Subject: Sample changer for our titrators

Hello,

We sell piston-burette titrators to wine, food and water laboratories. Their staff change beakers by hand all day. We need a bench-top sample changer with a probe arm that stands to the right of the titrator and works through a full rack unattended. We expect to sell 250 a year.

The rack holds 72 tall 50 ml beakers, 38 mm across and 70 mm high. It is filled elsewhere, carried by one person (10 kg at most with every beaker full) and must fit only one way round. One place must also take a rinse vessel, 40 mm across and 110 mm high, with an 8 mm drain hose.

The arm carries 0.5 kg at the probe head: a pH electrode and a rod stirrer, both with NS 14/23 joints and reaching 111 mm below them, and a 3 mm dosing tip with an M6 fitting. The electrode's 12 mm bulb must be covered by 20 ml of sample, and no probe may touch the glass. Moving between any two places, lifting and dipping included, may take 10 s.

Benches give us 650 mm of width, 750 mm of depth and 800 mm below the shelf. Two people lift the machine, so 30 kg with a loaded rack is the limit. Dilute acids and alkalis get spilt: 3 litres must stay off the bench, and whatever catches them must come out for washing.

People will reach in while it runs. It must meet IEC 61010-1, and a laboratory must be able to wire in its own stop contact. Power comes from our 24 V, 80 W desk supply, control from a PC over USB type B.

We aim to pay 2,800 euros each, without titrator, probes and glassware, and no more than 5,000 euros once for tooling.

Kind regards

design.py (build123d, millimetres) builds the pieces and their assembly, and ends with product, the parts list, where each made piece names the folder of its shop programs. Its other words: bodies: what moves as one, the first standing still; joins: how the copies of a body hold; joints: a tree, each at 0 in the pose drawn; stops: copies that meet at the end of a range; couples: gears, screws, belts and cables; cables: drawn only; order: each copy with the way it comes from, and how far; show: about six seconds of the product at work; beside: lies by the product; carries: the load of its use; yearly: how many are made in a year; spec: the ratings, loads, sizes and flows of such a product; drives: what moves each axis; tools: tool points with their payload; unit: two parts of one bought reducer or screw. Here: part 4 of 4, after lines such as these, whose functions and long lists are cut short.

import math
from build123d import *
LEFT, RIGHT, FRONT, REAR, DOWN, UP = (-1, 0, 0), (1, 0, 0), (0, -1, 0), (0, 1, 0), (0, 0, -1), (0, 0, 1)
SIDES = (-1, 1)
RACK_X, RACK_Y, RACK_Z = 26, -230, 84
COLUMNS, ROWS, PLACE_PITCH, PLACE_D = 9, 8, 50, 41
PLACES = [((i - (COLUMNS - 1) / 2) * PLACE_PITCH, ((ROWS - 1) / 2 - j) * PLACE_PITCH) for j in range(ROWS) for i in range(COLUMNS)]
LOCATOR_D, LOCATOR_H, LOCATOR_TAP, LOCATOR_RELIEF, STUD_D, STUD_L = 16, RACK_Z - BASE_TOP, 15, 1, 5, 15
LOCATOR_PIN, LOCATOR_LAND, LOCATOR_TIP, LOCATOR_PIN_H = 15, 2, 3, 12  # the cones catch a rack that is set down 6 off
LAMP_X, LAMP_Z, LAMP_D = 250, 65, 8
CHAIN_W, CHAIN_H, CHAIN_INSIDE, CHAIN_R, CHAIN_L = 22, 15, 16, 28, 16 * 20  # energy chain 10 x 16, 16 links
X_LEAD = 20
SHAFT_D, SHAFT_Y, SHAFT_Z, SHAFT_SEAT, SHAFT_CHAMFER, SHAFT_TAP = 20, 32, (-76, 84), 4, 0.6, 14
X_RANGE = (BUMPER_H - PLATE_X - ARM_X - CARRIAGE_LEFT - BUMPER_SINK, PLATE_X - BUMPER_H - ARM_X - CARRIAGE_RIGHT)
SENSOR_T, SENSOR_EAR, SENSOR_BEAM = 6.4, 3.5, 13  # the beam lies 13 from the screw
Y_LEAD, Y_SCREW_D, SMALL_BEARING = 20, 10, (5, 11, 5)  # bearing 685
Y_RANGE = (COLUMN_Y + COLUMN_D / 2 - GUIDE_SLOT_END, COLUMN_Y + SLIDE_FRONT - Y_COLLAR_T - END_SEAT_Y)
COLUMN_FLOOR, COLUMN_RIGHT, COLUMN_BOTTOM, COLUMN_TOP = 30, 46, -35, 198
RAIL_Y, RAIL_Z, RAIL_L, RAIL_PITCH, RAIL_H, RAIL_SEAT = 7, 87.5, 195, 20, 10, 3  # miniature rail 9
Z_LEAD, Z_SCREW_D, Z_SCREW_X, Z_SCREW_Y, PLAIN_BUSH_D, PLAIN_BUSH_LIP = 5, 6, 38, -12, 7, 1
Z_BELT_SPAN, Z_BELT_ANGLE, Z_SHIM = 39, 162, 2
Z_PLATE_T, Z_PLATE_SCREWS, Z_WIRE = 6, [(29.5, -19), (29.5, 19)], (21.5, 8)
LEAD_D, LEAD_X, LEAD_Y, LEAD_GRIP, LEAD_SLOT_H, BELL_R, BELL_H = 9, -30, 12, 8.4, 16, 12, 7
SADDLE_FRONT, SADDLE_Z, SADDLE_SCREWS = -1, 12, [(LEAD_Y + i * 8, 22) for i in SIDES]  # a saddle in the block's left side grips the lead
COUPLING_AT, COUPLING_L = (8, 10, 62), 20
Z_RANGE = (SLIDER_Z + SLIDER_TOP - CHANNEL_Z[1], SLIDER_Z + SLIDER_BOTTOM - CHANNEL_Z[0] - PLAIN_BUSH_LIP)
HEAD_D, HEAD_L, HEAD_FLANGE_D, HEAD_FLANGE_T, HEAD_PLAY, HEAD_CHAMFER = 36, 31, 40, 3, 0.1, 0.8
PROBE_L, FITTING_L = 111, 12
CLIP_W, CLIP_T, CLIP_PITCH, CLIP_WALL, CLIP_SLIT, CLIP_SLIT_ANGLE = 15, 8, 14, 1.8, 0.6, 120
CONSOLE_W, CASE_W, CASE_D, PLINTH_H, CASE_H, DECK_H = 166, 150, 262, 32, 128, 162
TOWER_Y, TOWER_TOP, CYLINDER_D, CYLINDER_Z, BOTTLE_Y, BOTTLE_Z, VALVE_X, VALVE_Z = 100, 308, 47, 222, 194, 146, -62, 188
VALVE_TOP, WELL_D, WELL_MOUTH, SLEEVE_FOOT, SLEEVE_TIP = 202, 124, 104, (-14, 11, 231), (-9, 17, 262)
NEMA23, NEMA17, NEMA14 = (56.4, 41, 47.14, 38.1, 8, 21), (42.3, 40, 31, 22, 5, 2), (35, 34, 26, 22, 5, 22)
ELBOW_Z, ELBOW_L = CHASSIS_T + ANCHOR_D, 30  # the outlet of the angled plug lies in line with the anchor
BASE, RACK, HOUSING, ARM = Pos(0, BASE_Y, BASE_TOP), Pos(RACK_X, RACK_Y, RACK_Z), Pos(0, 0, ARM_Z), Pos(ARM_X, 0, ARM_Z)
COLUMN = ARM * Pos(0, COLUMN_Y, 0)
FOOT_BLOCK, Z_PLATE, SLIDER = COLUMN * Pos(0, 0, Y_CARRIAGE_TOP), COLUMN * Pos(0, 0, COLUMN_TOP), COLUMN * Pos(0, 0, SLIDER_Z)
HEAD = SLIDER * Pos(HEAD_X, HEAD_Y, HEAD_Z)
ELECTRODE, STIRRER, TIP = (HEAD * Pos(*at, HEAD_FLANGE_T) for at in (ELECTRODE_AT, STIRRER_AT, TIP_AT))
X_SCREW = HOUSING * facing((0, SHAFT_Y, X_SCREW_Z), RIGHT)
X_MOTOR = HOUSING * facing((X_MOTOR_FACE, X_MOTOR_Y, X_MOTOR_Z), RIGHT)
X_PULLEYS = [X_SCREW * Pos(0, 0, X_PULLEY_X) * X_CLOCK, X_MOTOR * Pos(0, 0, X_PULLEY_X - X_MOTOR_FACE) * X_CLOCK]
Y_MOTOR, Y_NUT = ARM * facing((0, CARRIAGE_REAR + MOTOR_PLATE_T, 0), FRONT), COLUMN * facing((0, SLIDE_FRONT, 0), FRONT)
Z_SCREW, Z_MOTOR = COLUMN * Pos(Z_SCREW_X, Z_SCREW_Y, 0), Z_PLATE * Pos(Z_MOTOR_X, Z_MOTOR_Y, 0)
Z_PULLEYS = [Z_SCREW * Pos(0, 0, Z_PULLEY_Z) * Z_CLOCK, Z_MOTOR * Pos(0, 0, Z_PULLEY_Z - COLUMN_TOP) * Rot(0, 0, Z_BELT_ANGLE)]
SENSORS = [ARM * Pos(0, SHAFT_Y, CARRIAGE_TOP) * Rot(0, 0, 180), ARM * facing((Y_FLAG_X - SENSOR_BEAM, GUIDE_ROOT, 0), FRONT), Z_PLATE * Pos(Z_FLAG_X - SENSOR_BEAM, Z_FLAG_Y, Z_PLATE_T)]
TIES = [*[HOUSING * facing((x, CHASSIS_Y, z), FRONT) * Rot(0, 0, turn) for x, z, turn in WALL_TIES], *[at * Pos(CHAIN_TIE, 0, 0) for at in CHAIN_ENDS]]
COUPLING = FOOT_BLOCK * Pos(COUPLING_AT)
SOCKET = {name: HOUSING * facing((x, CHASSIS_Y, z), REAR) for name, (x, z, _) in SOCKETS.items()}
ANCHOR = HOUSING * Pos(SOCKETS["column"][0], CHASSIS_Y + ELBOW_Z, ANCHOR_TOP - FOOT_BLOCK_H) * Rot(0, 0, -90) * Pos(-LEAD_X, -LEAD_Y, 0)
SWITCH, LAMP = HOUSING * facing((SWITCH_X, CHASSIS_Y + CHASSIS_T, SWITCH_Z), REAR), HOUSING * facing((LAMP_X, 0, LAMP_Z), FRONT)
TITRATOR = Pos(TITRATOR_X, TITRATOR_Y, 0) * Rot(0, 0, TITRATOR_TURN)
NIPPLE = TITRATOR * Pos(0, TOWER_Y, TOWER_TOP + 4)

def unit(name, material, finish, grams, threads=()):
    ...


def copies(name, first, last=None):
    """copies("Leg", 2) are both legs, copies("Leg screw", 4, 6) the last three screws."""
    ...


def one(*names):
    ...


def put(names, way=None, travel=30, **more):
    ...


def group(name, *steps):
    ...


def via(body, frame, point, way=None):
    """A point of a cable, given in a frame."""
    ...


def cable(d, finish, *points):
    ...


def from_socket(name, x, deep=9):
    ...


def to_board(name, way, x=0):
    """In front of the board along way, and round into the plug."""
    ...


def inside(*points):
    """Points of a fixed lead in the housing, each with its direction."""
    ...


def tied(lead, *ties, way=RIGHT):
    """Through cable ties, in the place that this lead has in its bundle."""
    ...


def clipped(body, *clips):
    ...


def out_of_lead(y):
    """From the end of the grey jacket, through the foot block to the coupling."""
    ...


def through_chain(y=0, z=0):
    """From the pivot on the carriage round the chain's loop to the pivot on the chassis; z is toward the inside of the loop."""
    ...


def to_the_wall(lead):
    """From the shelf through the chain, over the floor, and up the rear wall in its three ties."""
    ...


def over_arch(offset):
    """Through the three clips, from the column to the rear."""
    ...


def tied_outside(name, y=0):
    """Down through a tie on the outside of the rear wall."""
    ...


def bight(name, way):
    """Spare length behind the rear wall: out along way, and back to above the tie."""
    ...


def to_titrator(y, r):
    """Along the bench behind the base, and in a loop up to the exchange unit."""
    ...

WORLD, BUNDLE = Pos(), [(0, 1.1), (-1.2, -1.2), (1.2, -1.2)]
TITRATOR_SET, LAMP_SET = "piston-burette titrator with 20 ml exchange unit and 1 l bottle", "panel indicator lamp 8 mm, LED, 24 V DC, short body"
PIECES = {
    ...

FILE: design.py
    "Exchange unit": unit(TITRATOR_SET, "PP", "#f0f0f0 plastic", 620),
    "Burette cylinder": unit(TITRATOR_SET, "glass", "#3f6fd0 plastic", 130),
    "Burette nipple": unit(TITRATOR_SET, "PTFE", "#efebe2 plastic", 4),
    "Bottle holder": unit(TITRATOR_SET, "PP", "#1d3a8c plastic", 30),
    "Bottle": unit(TITRATOR_SET, "glass", "#241006 plastic", 560),
    "Bottle cap": unit(TITRATOR_SET, "PP", "#d4d4d6 plastic", 40),
    "Hose sleeve": unit(TITRATOR_SET, "PP", "#1d2a8c plastic", 2),
}
TITRATOR_PARTS = one(*[name for name, piece in PIECES.items() if piece.get("bought") == TITRATOR_SET])
CONNECTORS = [*copies("Two-pole connector", 4), *copies("Three-pole connector", 3), *copies("Four-pole connector", 3), *one("Five-pole connector")]
BEAKERS = copies("Beaker", COLUMNS * ROWS)
*CHASSIS_TIES, SHELF_TIE = copies("Cable tie", len(TIES))
OUTER_TIES = copies("Lead tie", 2) + one("Hose tie")
BODIES = {
    "frame": [],
    "x screw": one("X screw", "X shim", "X pulley", "X pulley screw", "X end washer", "X end screw") + copies("X bearing inner", 2),
    "x rotor": one("X rotor", "X pulley-2", "X pulley screw-2"),
    "arm": one("X carriage", "X nut", "Nut collar", "Y guide", "End block", "Small bearing outer", "Y wave washer", "Y motor plate", "Y motor", "Chain shelf", "Chain end-2", SHELF_TIE)
    + copies("Chain bolt", 3, 4) + copies("Chain nut", 3, 4) + copies("Wire clip", 4, 5)
    + [c for n, k in (("Ball bush", 4), ("Keeper washer", 4), ("Keeper screw", 4), ("Collar screw", 4), ("Home sensor", 2), ("Sensor washer", 2), ("Sensor screw", 2), ("Root screw", 4), ("Root pin", 2), ("Side bar", 2),
                      ("Bar screw", 12), ("End screw", 2), ("Y motor screw", 4), ("Y plate screw", 3), ("Shelf screw", 2)) for c in copies(n, k)],
    "y screw": one("Y screw", "Small bearing inner"),
    "column": one("Y carriage", "Y slide", "Foot block pin", "Pin screw", "Y nut collar", "Y nut", "Column", "Y flag", "Flag screw", "Z rail", "Slot cover", "Plain bush", "Z motor plate", "Wire bush", "Z motor", "Z belt", "Z cap", "Foot block",
                  "Lead saddle", "Lead coupling", "Z motor cover", "Small bearing outer-2", "Home sensor-3", "Sensor washer-3", "Sensor screw-3", "Lead clip")
    + [c for n, k in (("Carriage screw", 4), ("Slide pin", 2), ("Saddle screw", 2), ("Y nut screw", 2), ("Column screw", 4), ("Rail screw", 5), ("Slot cover screw", 4),
                      ("Z plate screw", 2), ("Z motor screw", 4), ("Z cap screw", 2), ("Foot block screw", 2), ("Z cover screw", 2)) for c in copies(n, k)],
    "z screw": one("Z screw", "Z shim", "Z pulley", "Z pulley screw", "Small bearing inner-2"),
    "z rotor": one("Z rotor", "Z pulley-2", "Z pulley screw-2"),
    "head": one("Z rail block", "Slider", "Z nut", "Z flag", "Slider plate", "Head holder", "Titration head", "Thumb screw", "Electrode cap", "Electrode glass", "Stirrer motor", "Stirrer boot", "Dosing tip")
    + copies("Slider screw", 4) + copies("Fin screw", 2) + copies("Holder screw", 2),
    "stirrer": one("Stirrer rod", "Propeller"),
}
Z_BELT_WAY = (-math.cos(math.radians(Z_BELT_ANGLE)), -math.sin(math.radians(Z_BELT_ANGLE)), 0)
FIRST_COLUMN = RACK_X + PLACES[0][0] - HEAD.position.X


def joint(name, kind, on, moves, frame, axis, **more):
    return {"name": name, "type": kind, "on": on, "moves": moves, "at": list(frame.position), "axis": list(axis), **more}


def visit(column, row):
    """Travel to a place, dip, stir while the titrator doses, and lift."""
    return [{"move": {"x": FIRST_COLUMN + column * PLACE_PITCH, "y": HEAD.position.Y - RACK_Y - PLACES[row * COLUMNS][1]}, "seconds": 1.3}, {"move": {"z": Z_RANGE[1] - 2}, "seconds": 0.7},
            {"move": {"stirrer": 720 * (row + 1)}, "seconds": 0.6, "steady": True}, {"move": {"z": 0}, "seconds": 0.6}]


ORDER = [
    group("base", put("Base"), put(copies("Base standoff", 6), UP, 12), put(copies("Locator stud", 4), DOWN, 70), put(copies("Side bracket", 2), DOWN, 60), put(copies("Base screw", 6), DOWN, 55), put(copies("Foot", 4), DOWN, 15),
          put(copies("Foot screw", 4), DOWN, 20), put(copies("Leg pin", 2), LEFT, 20), put(copies("Leg pin", 3, 4), RIGHT, 20)),
    put("@base"),
    group("shelf", put("Chain shelf"), put("Chain end-2", DOWN, 10), put(copies("Chain bolt", 3, 4), DOWN, 30), put(copies("Chain nut", 3, 4), UP, 10), put(SHELF_TIE, DOWN, 10)),
    group("carriage", put("X carriage"), put(copies("Ball bush", 2), RIGHT, 90), put(copies("Ball bush", 3, 4), RIGHT, 50), put(copies("Keeper washer", 4), RIGHT, 10), put(copies("Keeper screw", 4), RIGHT, 15),
          put("X nut", RIGHT, 65), put("Nut collar", RIGHT, 35), put(copies("Collar screw", 4), RIGHT, 45), put("Home sensor", UP, 10), put("Sensor washer", UP, 10), put("Sensor screw", UP, 15),
          put("Home sensor-2", FRONT, 10), put("Sensor washer-2", FRONT, 10), put("Sensor screw-2", FRONT, 15),
          put(copies("Wire clip", 4, 5), REAR, 10), put("@shelf", REAR, 10), put(copies("Shelf screw", 2), REAR, 35), put(copies("Root pin", 2), FRONT, 15), put("Y guide", FRONT, 15),
          put(copies("Root screw", 4), REAR, 55), put("Side bar", LEFT, 15), put("Side bar-2", RIGHT, 60), put(copies("Bar screw", 6), LEFT, 20), put(copies("Bar screw", 7, 12), RIGHT, 70)),
    group("x motor", put("X motor plate"), put(one("X motor", "X rotor"), LEFT), put(copies("X motor washer", 4), LEFT, 60), put(copies("X motor screw", 4), LEFT, 70), put("X pulley-2", RIGHT), put("X pulley screw-2", Plane(X_PULLEYS[1]).x_dir, 45)),
    group("x screw", put("X screw"), put("X pulley", RIGHT, 35), put("X pulley screw", Plane(X_PULLEYS[0]).x_dir, 15), put("X shim", RIGHT, 15)),
    group("flange", put("Bearing flange"), put(one("X bearing inner-2", "X bearing outer-2"), LEFT, 15), put("X circlip", LEFT, 10)),
    group("left leg", put("Leg"), put(copies("Leg pin", 5, 6), LEFT, 20)),
    group("right leg", put("Leg-2"), put(copies("Leg pin", 7, 8), RIGHT, 20)),
    group("left end", put("Left end plate"), put("Slot pad", FRONT, 20), put("X flag", LEFT, 20), put("Bumper", RIGHT, 10), put("Bumper screw", RIGHT, 20), put("X wave washer", RIGHT, 20), put("@left leg", RIGHT, 15), put(copies("Leg screw", 3), LEFT, 25)),
    group("right end", put("Right end plate"), put("@flange", RIGHT, 20), put(copies("Flange screw", 2), RIGHT, 15), put("Bumper-2", LEFT, 10), put("Bumper screw-2", LEFT, 20), put("@right leg", LEFT, 15),
          put(copies("Leg screw", 4, 6), RIGHT, 25), put(copies("Guard standoff", 3), LEFT), put("Belt guard", LEFT, 10), put(copies("Guard screw", 3), LEFT, 15),
          put(copies("Motor standoff", 3), LEFT), put("@x motor", LEFT, 40), put(copies("Tension washer", 3), LEFT, 70), put(copies("Tension screw", 3), LEFT, 75)),
    group("y slide", put("Y slide"), put(copies("Slide pin", 2), UP, 12), put("Y nut", FRONT, 40), put("Y nut collar", FRONT, 20), put(copies("Y nut screw", 2), FRONT)),
    group("slider", put("Slider"), put("Z nut", UP, 70)),
    group("z screw", put("Z screw"), put(one("Small bearing inner-2", "Small bearing outer-2"), UP)),
    group("z motor", put("Z motor plate"), put("Wire bush", UP, 10), put(one("Z motor", "Z rotor"), DOWN), put(copies("Z motor screw", 4), UP), put("Home sensor-3", UP), put("Sensor washer-3", UP), put("Sensor screw-3", UP)),
    # Both pulleys are laid in the Z belt and go on their shafts with it, while the motor is slack
    group("z belt", put("Z pulley"), put("Z belt", in_place="wound"), put("Z pulley-2", path=[[5 * v for v in Z_BELT_WAY], [0, 0, -15]])),
    group("holder", put("Slider plate"), put("Head holder", RIGHT, 10), put(copies("Holder screw", 2), LEFT, 20)),
    group("z unit", put("Y carriage"), put("@y slide", path=[[0, 0, -5], [0, -60, 0]]), put(copies("Carriage screw", 4), UP, 20), put("Foot block pin", UP, 12), put("Pin screw", FRONT, 10),
          put("Foot block", UP, 10), put(copies("Foot block screw", 2), UP, 55), put("Lead saddle", LEFT, 15), put(copies("Saddle screw", 2), LEFT, 20), put("Lead coupling", UP, 10),
          put("Column", RIGHT, 10), put(copies("Column screw", 4), RIGHT), put("Plain bush", path=[[0, 0, 5], [20, 0, 0]]),
          put("Y flag", REAR, 10), put("Flag screw", RIGHT, 12), put(one("Z rail", "Z rail block"), RIGHT), put(copies("Rail screw", 5), RIGHT, aside={"Z rail block-1": [0, 0, -12]}), put("@slider", RIGHT), put(copies("Slider screw", 4), RIGHT, 15),
          put("Z flag", UP, 35), put("@z screw", UP, 240), put("@z motor", UP, 50), put(copies("Z plate screw", 2), UP, 35), put("Z shim", UP), put("@z belt", UP),
          put("Z pulley screw", Plane(Z_PULLEYS[0]).x_dir, 8), put("Z pulley screw-2", Plane(Z_PULLEYS[1]).x_dir, 8), put("Z motor cover", LEFT, 70), put(copies("Z cover screw", 2), REAR, 15),
          put("Z cap", UP), put(copies("Z cap screw", 2), REAR, 15), put("Slot cover", RIGHT, 10), put(copies("Slot cover screw", 4), RIGHT, 15), put("@holder", RIGHT, 10), put(copies("Fin screw", 2), RIGHT, 50)),
    group("y motor", put("Y motor plate"), put(one("Y motor", "Y screw"), REAR, 475), put(copies("Y motor screw", 4), FRONT, 15)),
    group("end block", put("End block"), put("Y wave washer", REAR, 10), put(one("Small bearing outer", "Small bearing inner"), REAR, 10)),
    group("board", put("Main board"), put(CONNECTORS, FRONT, 10)),
    group("chassis", put("Chassis"), put(copies("Board standoff", 6), REAR, 12), put("@board", FRONT, 90), put(copies("Board screw", 6), FRONT, 20), put("Power switch", REAR),
          put(one("Supply socket", "USB socket", "Column socket", "Stop socket") + copies("Output socket", 2), FRONT, 20), put(copies("Small socket nut", 3) + copies("Large socket nut", 2) + one("Stop socket nut"), REAR, 15),
          put("Lead anchor", REAR, 10), put(copies("Anchor screw", 2), FRONT, 20), put(OUTER_TIES, REAR, 10),
          put("Chain end", UP, 10), put(copies("Chain bolt", 2), UP, 30), put(copies("Chain nut", 2), DOWN, 15), put(CHASSIS_TIES[:-1], FRONT, 10), put(CHASSIS_TIES[-1], UP, 10)),
    group("upper cover", put("Upper cover"), put("Lamp", FRONT, 10), put("Lamp nut", REAR, 15), put("Wire clip", REAR, 10), put(copies("Wire clip", 2, 3), DOWN, 10)),
    # The gantry is built on the base: each end goes sideways onto the dowels of its bracket
    put("@right end", RIGHT, 40), put(copies("Leg bolt", 3, 4), RIGHT, 40),
    # The X belt is endless: it is slipped over its pulleys before the screw goes home, with the motor slack
    put("@x screw", LEFT, 100), put("X belt", in_place="wound"), put("X end washer", RIGHT, 15), put("X end screw", RIGHT, 15),
    put(copies("Guide shaft", 2), LEFT, 20), put(copies("Shaft screw", 3, 4), RIGHT, 20), put("@carriage", LEFT, 110),
    # The left bearing is pressed on by its inner ring, with the press's anvil on the end screw
    put(one("X bearing inner", "X bearing outer"), LEFT, 12), put("@left end", LEFT, 40), put(copies("Shaft screw", 2), LEFT, 20), put(copies("Leg bolt", 2), LEFT, 40),
    put("@z unit", FRONT, 400), put("@y motor", REAR, 520), put(copies("Y plate screw", 3), REAR, 85), put("@end block", FRONT), put("End screw", LEFT, 25), put("End screw-2", RIGHT, 25),
    # The chain's links are then snapped onto its two brackets, and its leads laid in and tied
    put("@chassis", REAR, 90), put(copies("Chassis screw", 6), REAR, 15),
    put("Lower cover", path=[[0, 0, -50], [0, -520, 0]]), put(copies("Front screw", 2), FRONT, 12), put(copies("Floor screw", 2), DOWN, 15), put("Hole plug", FRONT, 10),
    put("@upper cover", UP, 125), put(copies("Front screw", 3, 4), FRONT, 12), put(copies("Lip screw", 2), REAR, 15), put("Left end cap", LEFT, 15), put("Right end cap", RIGHT, 15),
    put(copies("End cap screw", 4), LEFT, 15), put(copies("End cap screw", 5, 8), RIGHT, 15), put("Pan", path=[[0, 0, STUD_L], [0, -500, 0]]), put(copies("Locator", 4), UP),
    group("rack top", put("Rack top"), put(copies("Rack handle", 2), UP, 10), put(copies("Handle screw", 4), DOWN, 15)),
    group("rack", put("Rack floor"), put(copies("Rack post", 10), UP, 10), put(copies("Lower post screw", 10), DOWN, 15), put("@rack top", UP, 10), put(copies("Upper post screw", 10), UP, 15),
          put(BEAKERS, UP, 60), put(copies("Sample", COLUMNS), UP, 75)),  # the samples are poured
    put("@rack", path=[[0, 0, LOCATOR_PIN_H + 0.3], [0, -480, 0]]),
    put("Titration head", UP, 150), put("Thumb screw", REAR, 20), put("Dosing tip", UP, 150), put(one("Stirrer motor", "Stirrer boot", "Stirrer rod"), UP, 150), put("Propeller", DOWN, 20), put(one("Electrode cap", "Electrode glass"), UP, 240),
    put(one("Column plug", "Stirrer plug", "Stop plug"), REAR, 20), put("Lead saddle-2", REAR, 15), put(copies("Saddle screw", 3, 4), REAR, 20),
    put(copies("Lead clip", 3), FRONT, 20), put(TITRATOR_PARTS, UP, 20),
]

# Rails and what they feed
# 24 V, 3 A: desk supply (100 to 240 V, 80 W) > rear socket > stop socket > rocker switch > board J1, fuse 3 A in its holder, reverse diode, surge clamp
# Stop: the rocker and the loop through the stop socket each cut every drive. The socket comes bridged; a lab plugs the break contact of a stop button or hood switch (24 V DC, 3 A) in its place
# After either, nothing moves until the PC orders a new homing
# 5 V, 0.5 A: step-down converter on the board, for the controller and the three home sensors
# X motor, 0.96 A a phase, the most that its sense resistors allow: driver U3, four-core lead. Y motor, 1.6 A: driver U4, through the energy chain. Z motor, 0.8 A: driver U5, column socket, grey lead and the coupling in the motor cover
# X and Y home sensors: controller inputs, through the energy chain. Z home sensor: through the grey lead
# Stirrer, 0.1 A, and optional pump, 0.4 A: MOSFET outputs behind resettable fuses of 0.2 and 0.5 A, rear sockets. Lamp, 10 mA: MOSFET output. PC: USB socket, shielded lead, five-pole plug J3
# The electrode's shielded lead goes straight to the titrator. There are no brakes or encoders
GREY, BLUE, BLACK, RED = "#cfcfcf plastic", "#4a63b0 plastic", "black rubber", "red plastic"
CABLES = [
    # A lead of several cores is drawn as one cable, and so is a hose
    # The grey lead of the column, its cores at both ends, and the leads of the Z motor and sensor from the coupling
    # Its jacket is a tube of flexible PA12, 9 x 6 (EI 0.1 N m2): clamped upright at both ends, it carries itself, the head's leads and the hose
    cable(LEAD_D, GREY, via("column", FOOT_BLOCK, (LEAD_X, LEAD_Y, LEAD_SLOT_H), UP), via("column", FOOT_BLOCK, (LEAD_X, LEAD_Y, 45), UP), via("column", WORLD, (-277, -62, 470), (0, 1, 12)), *over_arch((0, 0)),
          *[via("frame", ANCHOR, (LEAD_X, LEAD_Y, z), DOWN) for z in (45, SADDLE_Z)], via("frame", SOCKET["column"], (0, 4 - ELBOW_L, ELBOW_Z), REAR)),
    cable(2.5, BLACK, *out_of_lead(-2)),
    cable(1.5, GREY, *out_of_lead(2)),
    cable(2.5, BLACK, via("column", COUPLING, (0, -2, COUPLING_L), UP), via("column", Z_PLATE, (20.5, 0, -55), UP), via("column", Z_PLATE, (20.5, 0, 1 - NEMA14[1]), UP)),
    cable(1.5, GREY, via("column", COUPLING, (0, 2, COUPLING_L), UP), via("column", Z_PLATE, (*Z_WIRE, -55), UP), via("column", Z_PLATE, (*Z_WIRE, Z_PLATE_T - 1), UP),
          via("column", SENSORS[2], (-1, 2, 12), (2, 1, 0)), via("column", SENSORS[2], (6.5, 5, SENSOR_T), DOWN)),
    cable(3, BLACK, from_socket("column", 3), *inside(((-61, 102, 54), UP)), *tied(0, 6), *inside(((-5, 99, 76), (3, -1, 0))), *to_board("z motor", FRONT)),
    cable(2, GREY, from_socket("column", -3), *inside(((-67, 103, 52), UP)), *tied(1, 6), *inside(((-10, 102, 72), (2, -1, 0))), *to_board("z home", FRONT)),
    # Supply, stop loop, switch, USB, outputs, lamp and X motor
    cable(1.8, RED, from_socket("supply", 2), via("frame", SOCKET["stop"], (-17, 0, -20), RIGHT), via("frame", SOCKET["stop"], (-2.5, 0, -9), UP)),

    cable(1.8, RED, from_socket("stop", 2.5), via("frame", SOCKET["stop"], (-8, -6, -22), LEFT), *inside(((180, 110, -60), (-4, 1, 0))), *tied(1, 3, 4, 5), *inside(((168, 106, 88), (2, -1, 3))),
          via("frame", SWITCH, (-14, 0, -29), RIGHT), via("frame", SWITCH, (0, 0, -20), UP)),
    cable(1.8, RED, via("frame", SWITCH, (7, 0, -20), DOWN), via("frame", SWITCH, (-3, -4, -29), LEFT), *inside(((180, 95, 108), LEFT), ((146, 93, 88), (-1, 0, -2))), *to_board("supply", FRONT, 1.25)),
    cable(1.8, BLACK, from_socket("supply", -2), *inside(((178, 104, -70), LEFT)), *tied(2, 3, 4, 5), *inside(((145, 102, 66), (-2, -1, 0))), *to_board("supply", FRONT, -1.25)),
    cable(3, GREY, from_socket("usb", 0, 12), *inside(((146, 99, -70), RIGHT)), *tied(0, 3, 4, 5), *inside(((137, 98, 71), (-4, -1, 0))), *to_board("usb", FRONT)),
    cable(2, RED, from_socket("stirrer", 0), *inside(((-31, 104, 51), UP)), *tied(1, 7), *to_board("stirrer", RIGHT)),
    cable(2, RED, from_socket("pump", 0), *inside(((-96, 104, 51), (1, 0, 2))), *tied(2, 6), *tied(2, 7), *inside(((-2, 94, 120), (3, -1, 0))), *to_board("pump", RIGHT)),
    cable(1.2, RED, via("frame", LAMP, (0, 0, -6), DOWN), via("frame", LAMP, (0, 4.2, -10), REAR), *clipped("frame", 0), *inside(((LAMP_X, 4.2, 109), UP), ((LAMP_X, 22, 126.8), REAR)), *clipped("frame", 1, 2), *to_board("lamp", LEFT)),
    cable(3.5, BLACK, via("frame", X_MOTOR, (0, NEMA23[0] / 2 + 3, 4.5 - NEMA23[1]), REAR), *inside(((165, 90, 115), LEFT)), *to_board("x motor", LEFT)),
    # The energy chain, with the leads of the Y motor and of the two sensors on the carriage; its links are drawn as one cable of their height
    cable(CHAIN_H, "black plastic", *through_chain()),
    cable(3, BLACK, via("arm", Y_MOTOR, (NEMA17[0] / 2 + 3, 0, 4.5 - NEMA17[1]), RIGHT), via("arm", ARM, (36, 86, -13), (0, -1, -3)), *to_the_wall(0), *to_board("y motor", FRONT)),
    cable(2, GREY, via("arm", SENSORS[0], (6, -7, 3), FRONT), via("arm", ARM, (-6, 47, 113.5), REAR), via("arm", ARM, (-4, 54.5, 105), (1, 0, -4)), *clipped("arm", 3, 4), via("arm", ARM, (36.5, 56, 0), (0, 1, -6)),
          via("arm", ARM, (35, 72, -24), (-1, 2, -1)), *to_the_wall(2), *to_board("x home", FRONT)),
    cable(2, GREY, via("arm", SENSORS[1], (SENSOR_BEAM + 3, 5, 3), RIGHT), via("arm", ARM, (48, 22, 5), REAR), via("arm", ARM, (45, 50, 0), (-1, 4, -2)), via("arm", ARM, (36, 75, -24), (-1, 2, -1)),
          *to_the_wall(1), *to_board("y home", FRONT)),
    # The head's leads and hose bow forward between the head and the first clip: this slack takes the Z stroke at every place, and nothing slides in the clips
    # Behind the last clip each bows to the rear, and is tied to the rear wall
    # The stirrer's twin lead, from the head over the arch
    *[cable(1.5, GREY, via("head", STIRRER, (u, 0, 170), UP), via("head", WORLD, (-171 + u, -150, 546), (-1, -7, 2)), via("head", WORLD, (-197 + u, -195, 571), (-3, 0, 1)),
            via("column", WORLD, (-224 + u, -150, 572), (-1, 8, 0)), via("column", WORLD, (-238 + u, -62, 567), (-1, 6, 1)),
            *over_arch((CLIP_PITCH - 1 + u, -2.6)), via("frame", WORLD, (-42 + u, 178, 440), (1, 0, -6)), *tied_outside("stirrer", -u), via("frame", WORLD, (-31 + u, 158, 322), (0, 4, -1)),
            via("frame", WORLD, (-32 + u, 176, 309), DOWN), via("frame", SOCKET["stirrer"], (u, 0, 44), DOWN), via("frame", SOCKET["stirrer"], (u, 0, 34), DOWN)) for u in (-0.75, 0.75)],
    # The electrode's lead; it goes on behind the dosing hose to the titrator's rear socket
    cable(3.4, BLACK, via("head", ELECTRODE, (0, 0, 90), UP), via("head", WORLD, (-187, -165, 479), (-1, -6, 2)), via("head", WORLD, (-208, -215, 525), (-2, 0, 3)),
          via("column", WORLD, (-230, -170, 550), (-1, 7, 1)), via("column", WORLD, (-241, -68, 564), (0, 3, 1)), *over_arch((CLIP_PITCH - 1.5, 1.2)), via("frame", WORLD, (-66, 172, 440), (-1, 1, -5)),
          via("frame", WORLD, (-98, 165, 365), (-2, -2, -4)), *tied_outside("electrode"), via("frame", WORLD, (-135, 175, 150), (-1, 2, -8)), via("frame", WORLD, (-200, 205, 1.8), (-3, -1, 0)),
          *to_titrator(4.5, 1.8), via("frame", TITRATOR, (58, 160, 187), REAR),
          via("frame", TITRATOR, (48, CASE_D - 6, 186), (-1, 5, -1)), via("frame", TITRATOR, (32, CASE_D + 28, 110), DOWN), via("frame", TITRATOR, (30, CASE_D + 6, 60), FRONT), via("frame", TITRATOR, (30, CASE_D, 60), FRONT)),
    # The dosing hose, from the tip to the titrator's valve; a bight above its tie lets it reach the far corner even if the arch is held back
    cable(2.2, BLUE, via("head", TIP, (0, 0, 12), UP), via("head", TIP, (-7, 3, 55), (-1, 0, 8)), via("head", WORLD, (-196, -150, 470), (-1, -6, 3)), via("head", WORLD, (-208, -215, 513), (-1, 0, 2)),
          via("column", WORLD, (-225, -170, 543), (-1, 7, 1)), via("column", WORLD, (-236, -68, 560), (0, 3, 1)), *over_arch((CLIP_PITCH + 2.6, 0)), via("frame", WORLD, (-3, 180, 389), (2, 0, -6)),
          *bight("hose", RIGHT), *tied_outside("hose"), via("frame", WORLD, (10, 180, 120), (-1, 2, -8)), via("frame", WORLD, (-110, 200, 1.2), LEFT), *to_titrator(0, 1.2),
          via("frame", TITRATOR, (0, TOWER_Y + 35, VALVE_Z + 3), LEFT), via("frame", TITRATOR, (VALVE_X + 16, TOWER_Y + 33, VALVE_Z + 3), (-4, -1, 0)), via("frame", TITRATOR, (VALVE_X, TOWER_Y + 9, VALVE_Z + 3), FRONT)),
    # The titrator's hoses: cylinder to valve, bottle to valve
    cable(2.2, BLUE, via("frame", NIPPLE, (0, 0, 26), UP), via("frame", WORLD, (-453, -33, 400), (-1, 0, 10)), via("frame", WORLD, (-548, -34, 504), LEFT), via("frame", WORLD, (-651, -44, 360), DOWN),
          via("frame", WORLD, (-606, -54, 222), (2, 0, -3)), via("frame", TITRATOR, (-104, TOWER_Y - 12, VALVE_Z), RIGHT)),
    cable(2.2, BLUE, via("frame", TITRATOR * Pos(0, BOTTLE_Y, BOTTLE_Z), SLEEVE_TIP, (0, 1, 2)), via("frame", TITRATOR, (-9, BOTTLE_Y + 29, 413), REAR), via("frame", TITRATOR, (-19, BOTTLE_Y + 42, 380), (-1, 0, -5)),
          via("frame", TITRATOR, (-42, BOTTLE_Y + 36, 290), (-1, -1, -4)), via("frame", TITRATOR, (-60, BOTTLE_Y - 10, 240), (0, -3, -1)), via("frame", TITRATOR, (VALVE_X, TOWER_Y + 24, 226), (0, -5, -1)),
          via("frame", TITRATOR, (VALVE_X, TOWER_Y, VALVE_TOP), DOWN)),
]

product = {
    "name": "Titration sample changer with probe arm",
    "yearly": 250,
    "pieces": PIECES,
    "bodies": BODIES,
    "joins": [*[[c, "Base-1", "press"] for c in copies("Base standoff", 6)], *[[c, "Chassis-1", "press"] for c in copies("Board standoff", 6)],
              *[[c, "Base-1", "press"] for c in copies("Locator stud", 4)],  # standoffs and studs are clinched
              ["Pan-1", "Base-1", "rests"], *[["Rack floor-1", c, "rests"] for c in copies("Locator", 4)], *[[c, "Rack floor-1", "rests"] for c in BEAKERS],
              *[[c, b, "rests"] for c, b in zip(copies("Sample", COLUMNS), BEAKERS[-COLUMNS:])], *[[c, "Main board-1", "solder"] for c in CONNECTORS],
              ["X bearing inner-1", "X screw-1", "press"], ["Small bearing inner-2", "Z screw-1", "press"],  # j5 journals, drawn at nominal size
              *[[c, host, "press"] for c, host in zip(copies("Leg pin", 8), [h for h in copies("Side bracket", 2) + copies("Leg", 2) for _ in SIDES])],
              *[[c, "X carriage-1", "press"] for c in copies("Root pin", 2)], *[[c, "Y slide-1", "press"] for c in copies("Slide pin", 2)],
              *[[c, "Chassis-1", "snap"] for c in CHASSIS_TIES + OUTER_TIES], [SHELF_TIE, "Chain shelf-1", "snap"], ["X circlip-1", "Bearing flange-1", "snap"],
              *[[c, "Upper cover-1", "glue"] for c in copies("Wire clip", 3)], *[[c, "X carriage-1", "glue"] for c in copies("Wire clip", 4, 5)], ["Slot pad-1", "Left end plate-1", "glue"],
              ["X flag-1", "Left end plate-1", "press"], ["Z flag-1", "Slider-1", "press"], ["Plain bush-1", "Column-1", "press"], ["Wire bush-1", "Z motor plate-1", "press"], ["Propeller-1", "Stirrer rod-1", "press"],
              ["Hole plug-1", "Lower cover-1", "snap"], ["Power switch-1", "Chassis-1", "snap"],
              ["Electrode cap-1", "Titration head-1", "rests"], ["Stirrer motor-1", "Titration head-1", "rests"]],  # both are pushed home in self-holding tapers
    "joints": [
        joint("x", "slide", "frame", "arm", ARM * Pos(24, SHAFT_Y, SHAFT_Z[1]), RIGHT, range=list(X_RANGE)),
        joint("y", "slide", "arm", "column", COLUMN, FRONT, range=list(Y_RANGE)),
        joint("z", "slide", "column", "head", SLIDER * Pos(COLUMN_FLOOR + RAIL_H, RAIL_Y, 0), DOWN, range=list(Z_RANGE), after={"x": FIRST_COLUMN}),  # the head goes down only over a place
        joint("stirrer", "hinge", "head", "stirrer", STIRRER, UP),
        joint("x screw", "hinge", "frame", "x screw", X_SCREW, RIGHT),
        joint("x rotor", "hinge", "frame", "x rotor", X_MOTOR, RIGHT),
        joint("y screw", "hinge", "arm", "y screw", Y_MOTOR, FRONT),
        joint("z screw", "hinge", "column", "z screw", Z_SCREW, DOWN),
        joint("z rotor", "hinge", "column", "z rotor", Z_MOTOR, DOWN),
    ],
    "stops": [{"joint": name, "at": at, "between": one(*pair)} for name, at, pair in (
        ("x", X_RANGE[0], ("X carriage", "Bumper")), ("x", X_RANGE[1], ("X carriage", "Bumper-2")), ("y", Y_RANGE[0], ("Y slide", "Y guide")),
        ("y", Y_RANGE[1], ("Y nut collar", "End block")), ("z", Z_RANGE[0], ("Slider", "Column")), ("z", Z_RANGE[1], ("Slider", "Plain bush")))],
    "couples": [
        {"follows": "x screw", "drive": "x", "ratio": -360 / X_LEAD, "between": one("X screw", "X nut"), "unit": True},
        {"follows": "x rotor", "drive": "x screw", "between": one("X pulley-2", "X pulley"), "belt": "X belt-1"},
        {"follows": "y screw", "drive": "y", "ratio": -360 / Y_LEAD, "between": one("Y screw", "Y nut"), "unit": True},
        {"follows": "z screw", "drive": "z", "ratio": -360 / Z_LEAD, "between": one("Z screw", "Z nut"), "unit": True},
        {"follows": "z rotor", "drive": "z screw", "between": one("Z pulley-2", "Z pulley"), "belt": "Z belt-1"},
    ],
    # Y and Z thrust: a third of the holding torque running and a half at the peak, at a screw efficiency of 0.55 (Z: 0.4)
    # X runs in the open slot, so its current is capped: 0.26 N m stalls it at 45 N, 17 N/cm2 on a finger at the slot's pad, and two thirds of that are left at speed
    "drives": [
        {"joint": "x", "by": one("X motor", "X rotor"), "rated": 30, "peak": 45, "speed": 200, "brake": False},
        {"joint": "y", "by": one("Y motor", "Y screw"), "rated": 22, "peak": 36, "speed": 200, "brake": False},
        {"joint": "z", "by": one("Z motor", "Z rotor"), "rated": 30, "peak": 45, "speed": 60, "brake": False},
        {"joint": "stirrer", "by": one("Stirrer motor", "Stirrer rod"), "rated": 0.004, "peak": 0.01, "speed": 9000, "brake": False},
    ],
    "tools": [{"on": "Titration head-1", "at": list((HEAD * Pos(0, 0, HEAD_FLANGE_T - PROBE_L)).position), "payload_kg": 0.5}],
    "cables": CABLES,
    "order": ORDER,
    "show": [*visit(8, 3), *visit(3, 6), {"move": {"x": 0, "y": 0}, "seconds": 1.2}],
    "carries": [{"on": ["Rack floor-1"], "newtons": 36}],  # 72 full beakers hold 3.6 litres
    "beside": TITRATOR_PARTS,  # an instrument of its own, on its own feet and supply
    "spec": {"grams": 24500, "volts": 24, "watts": 72},
}
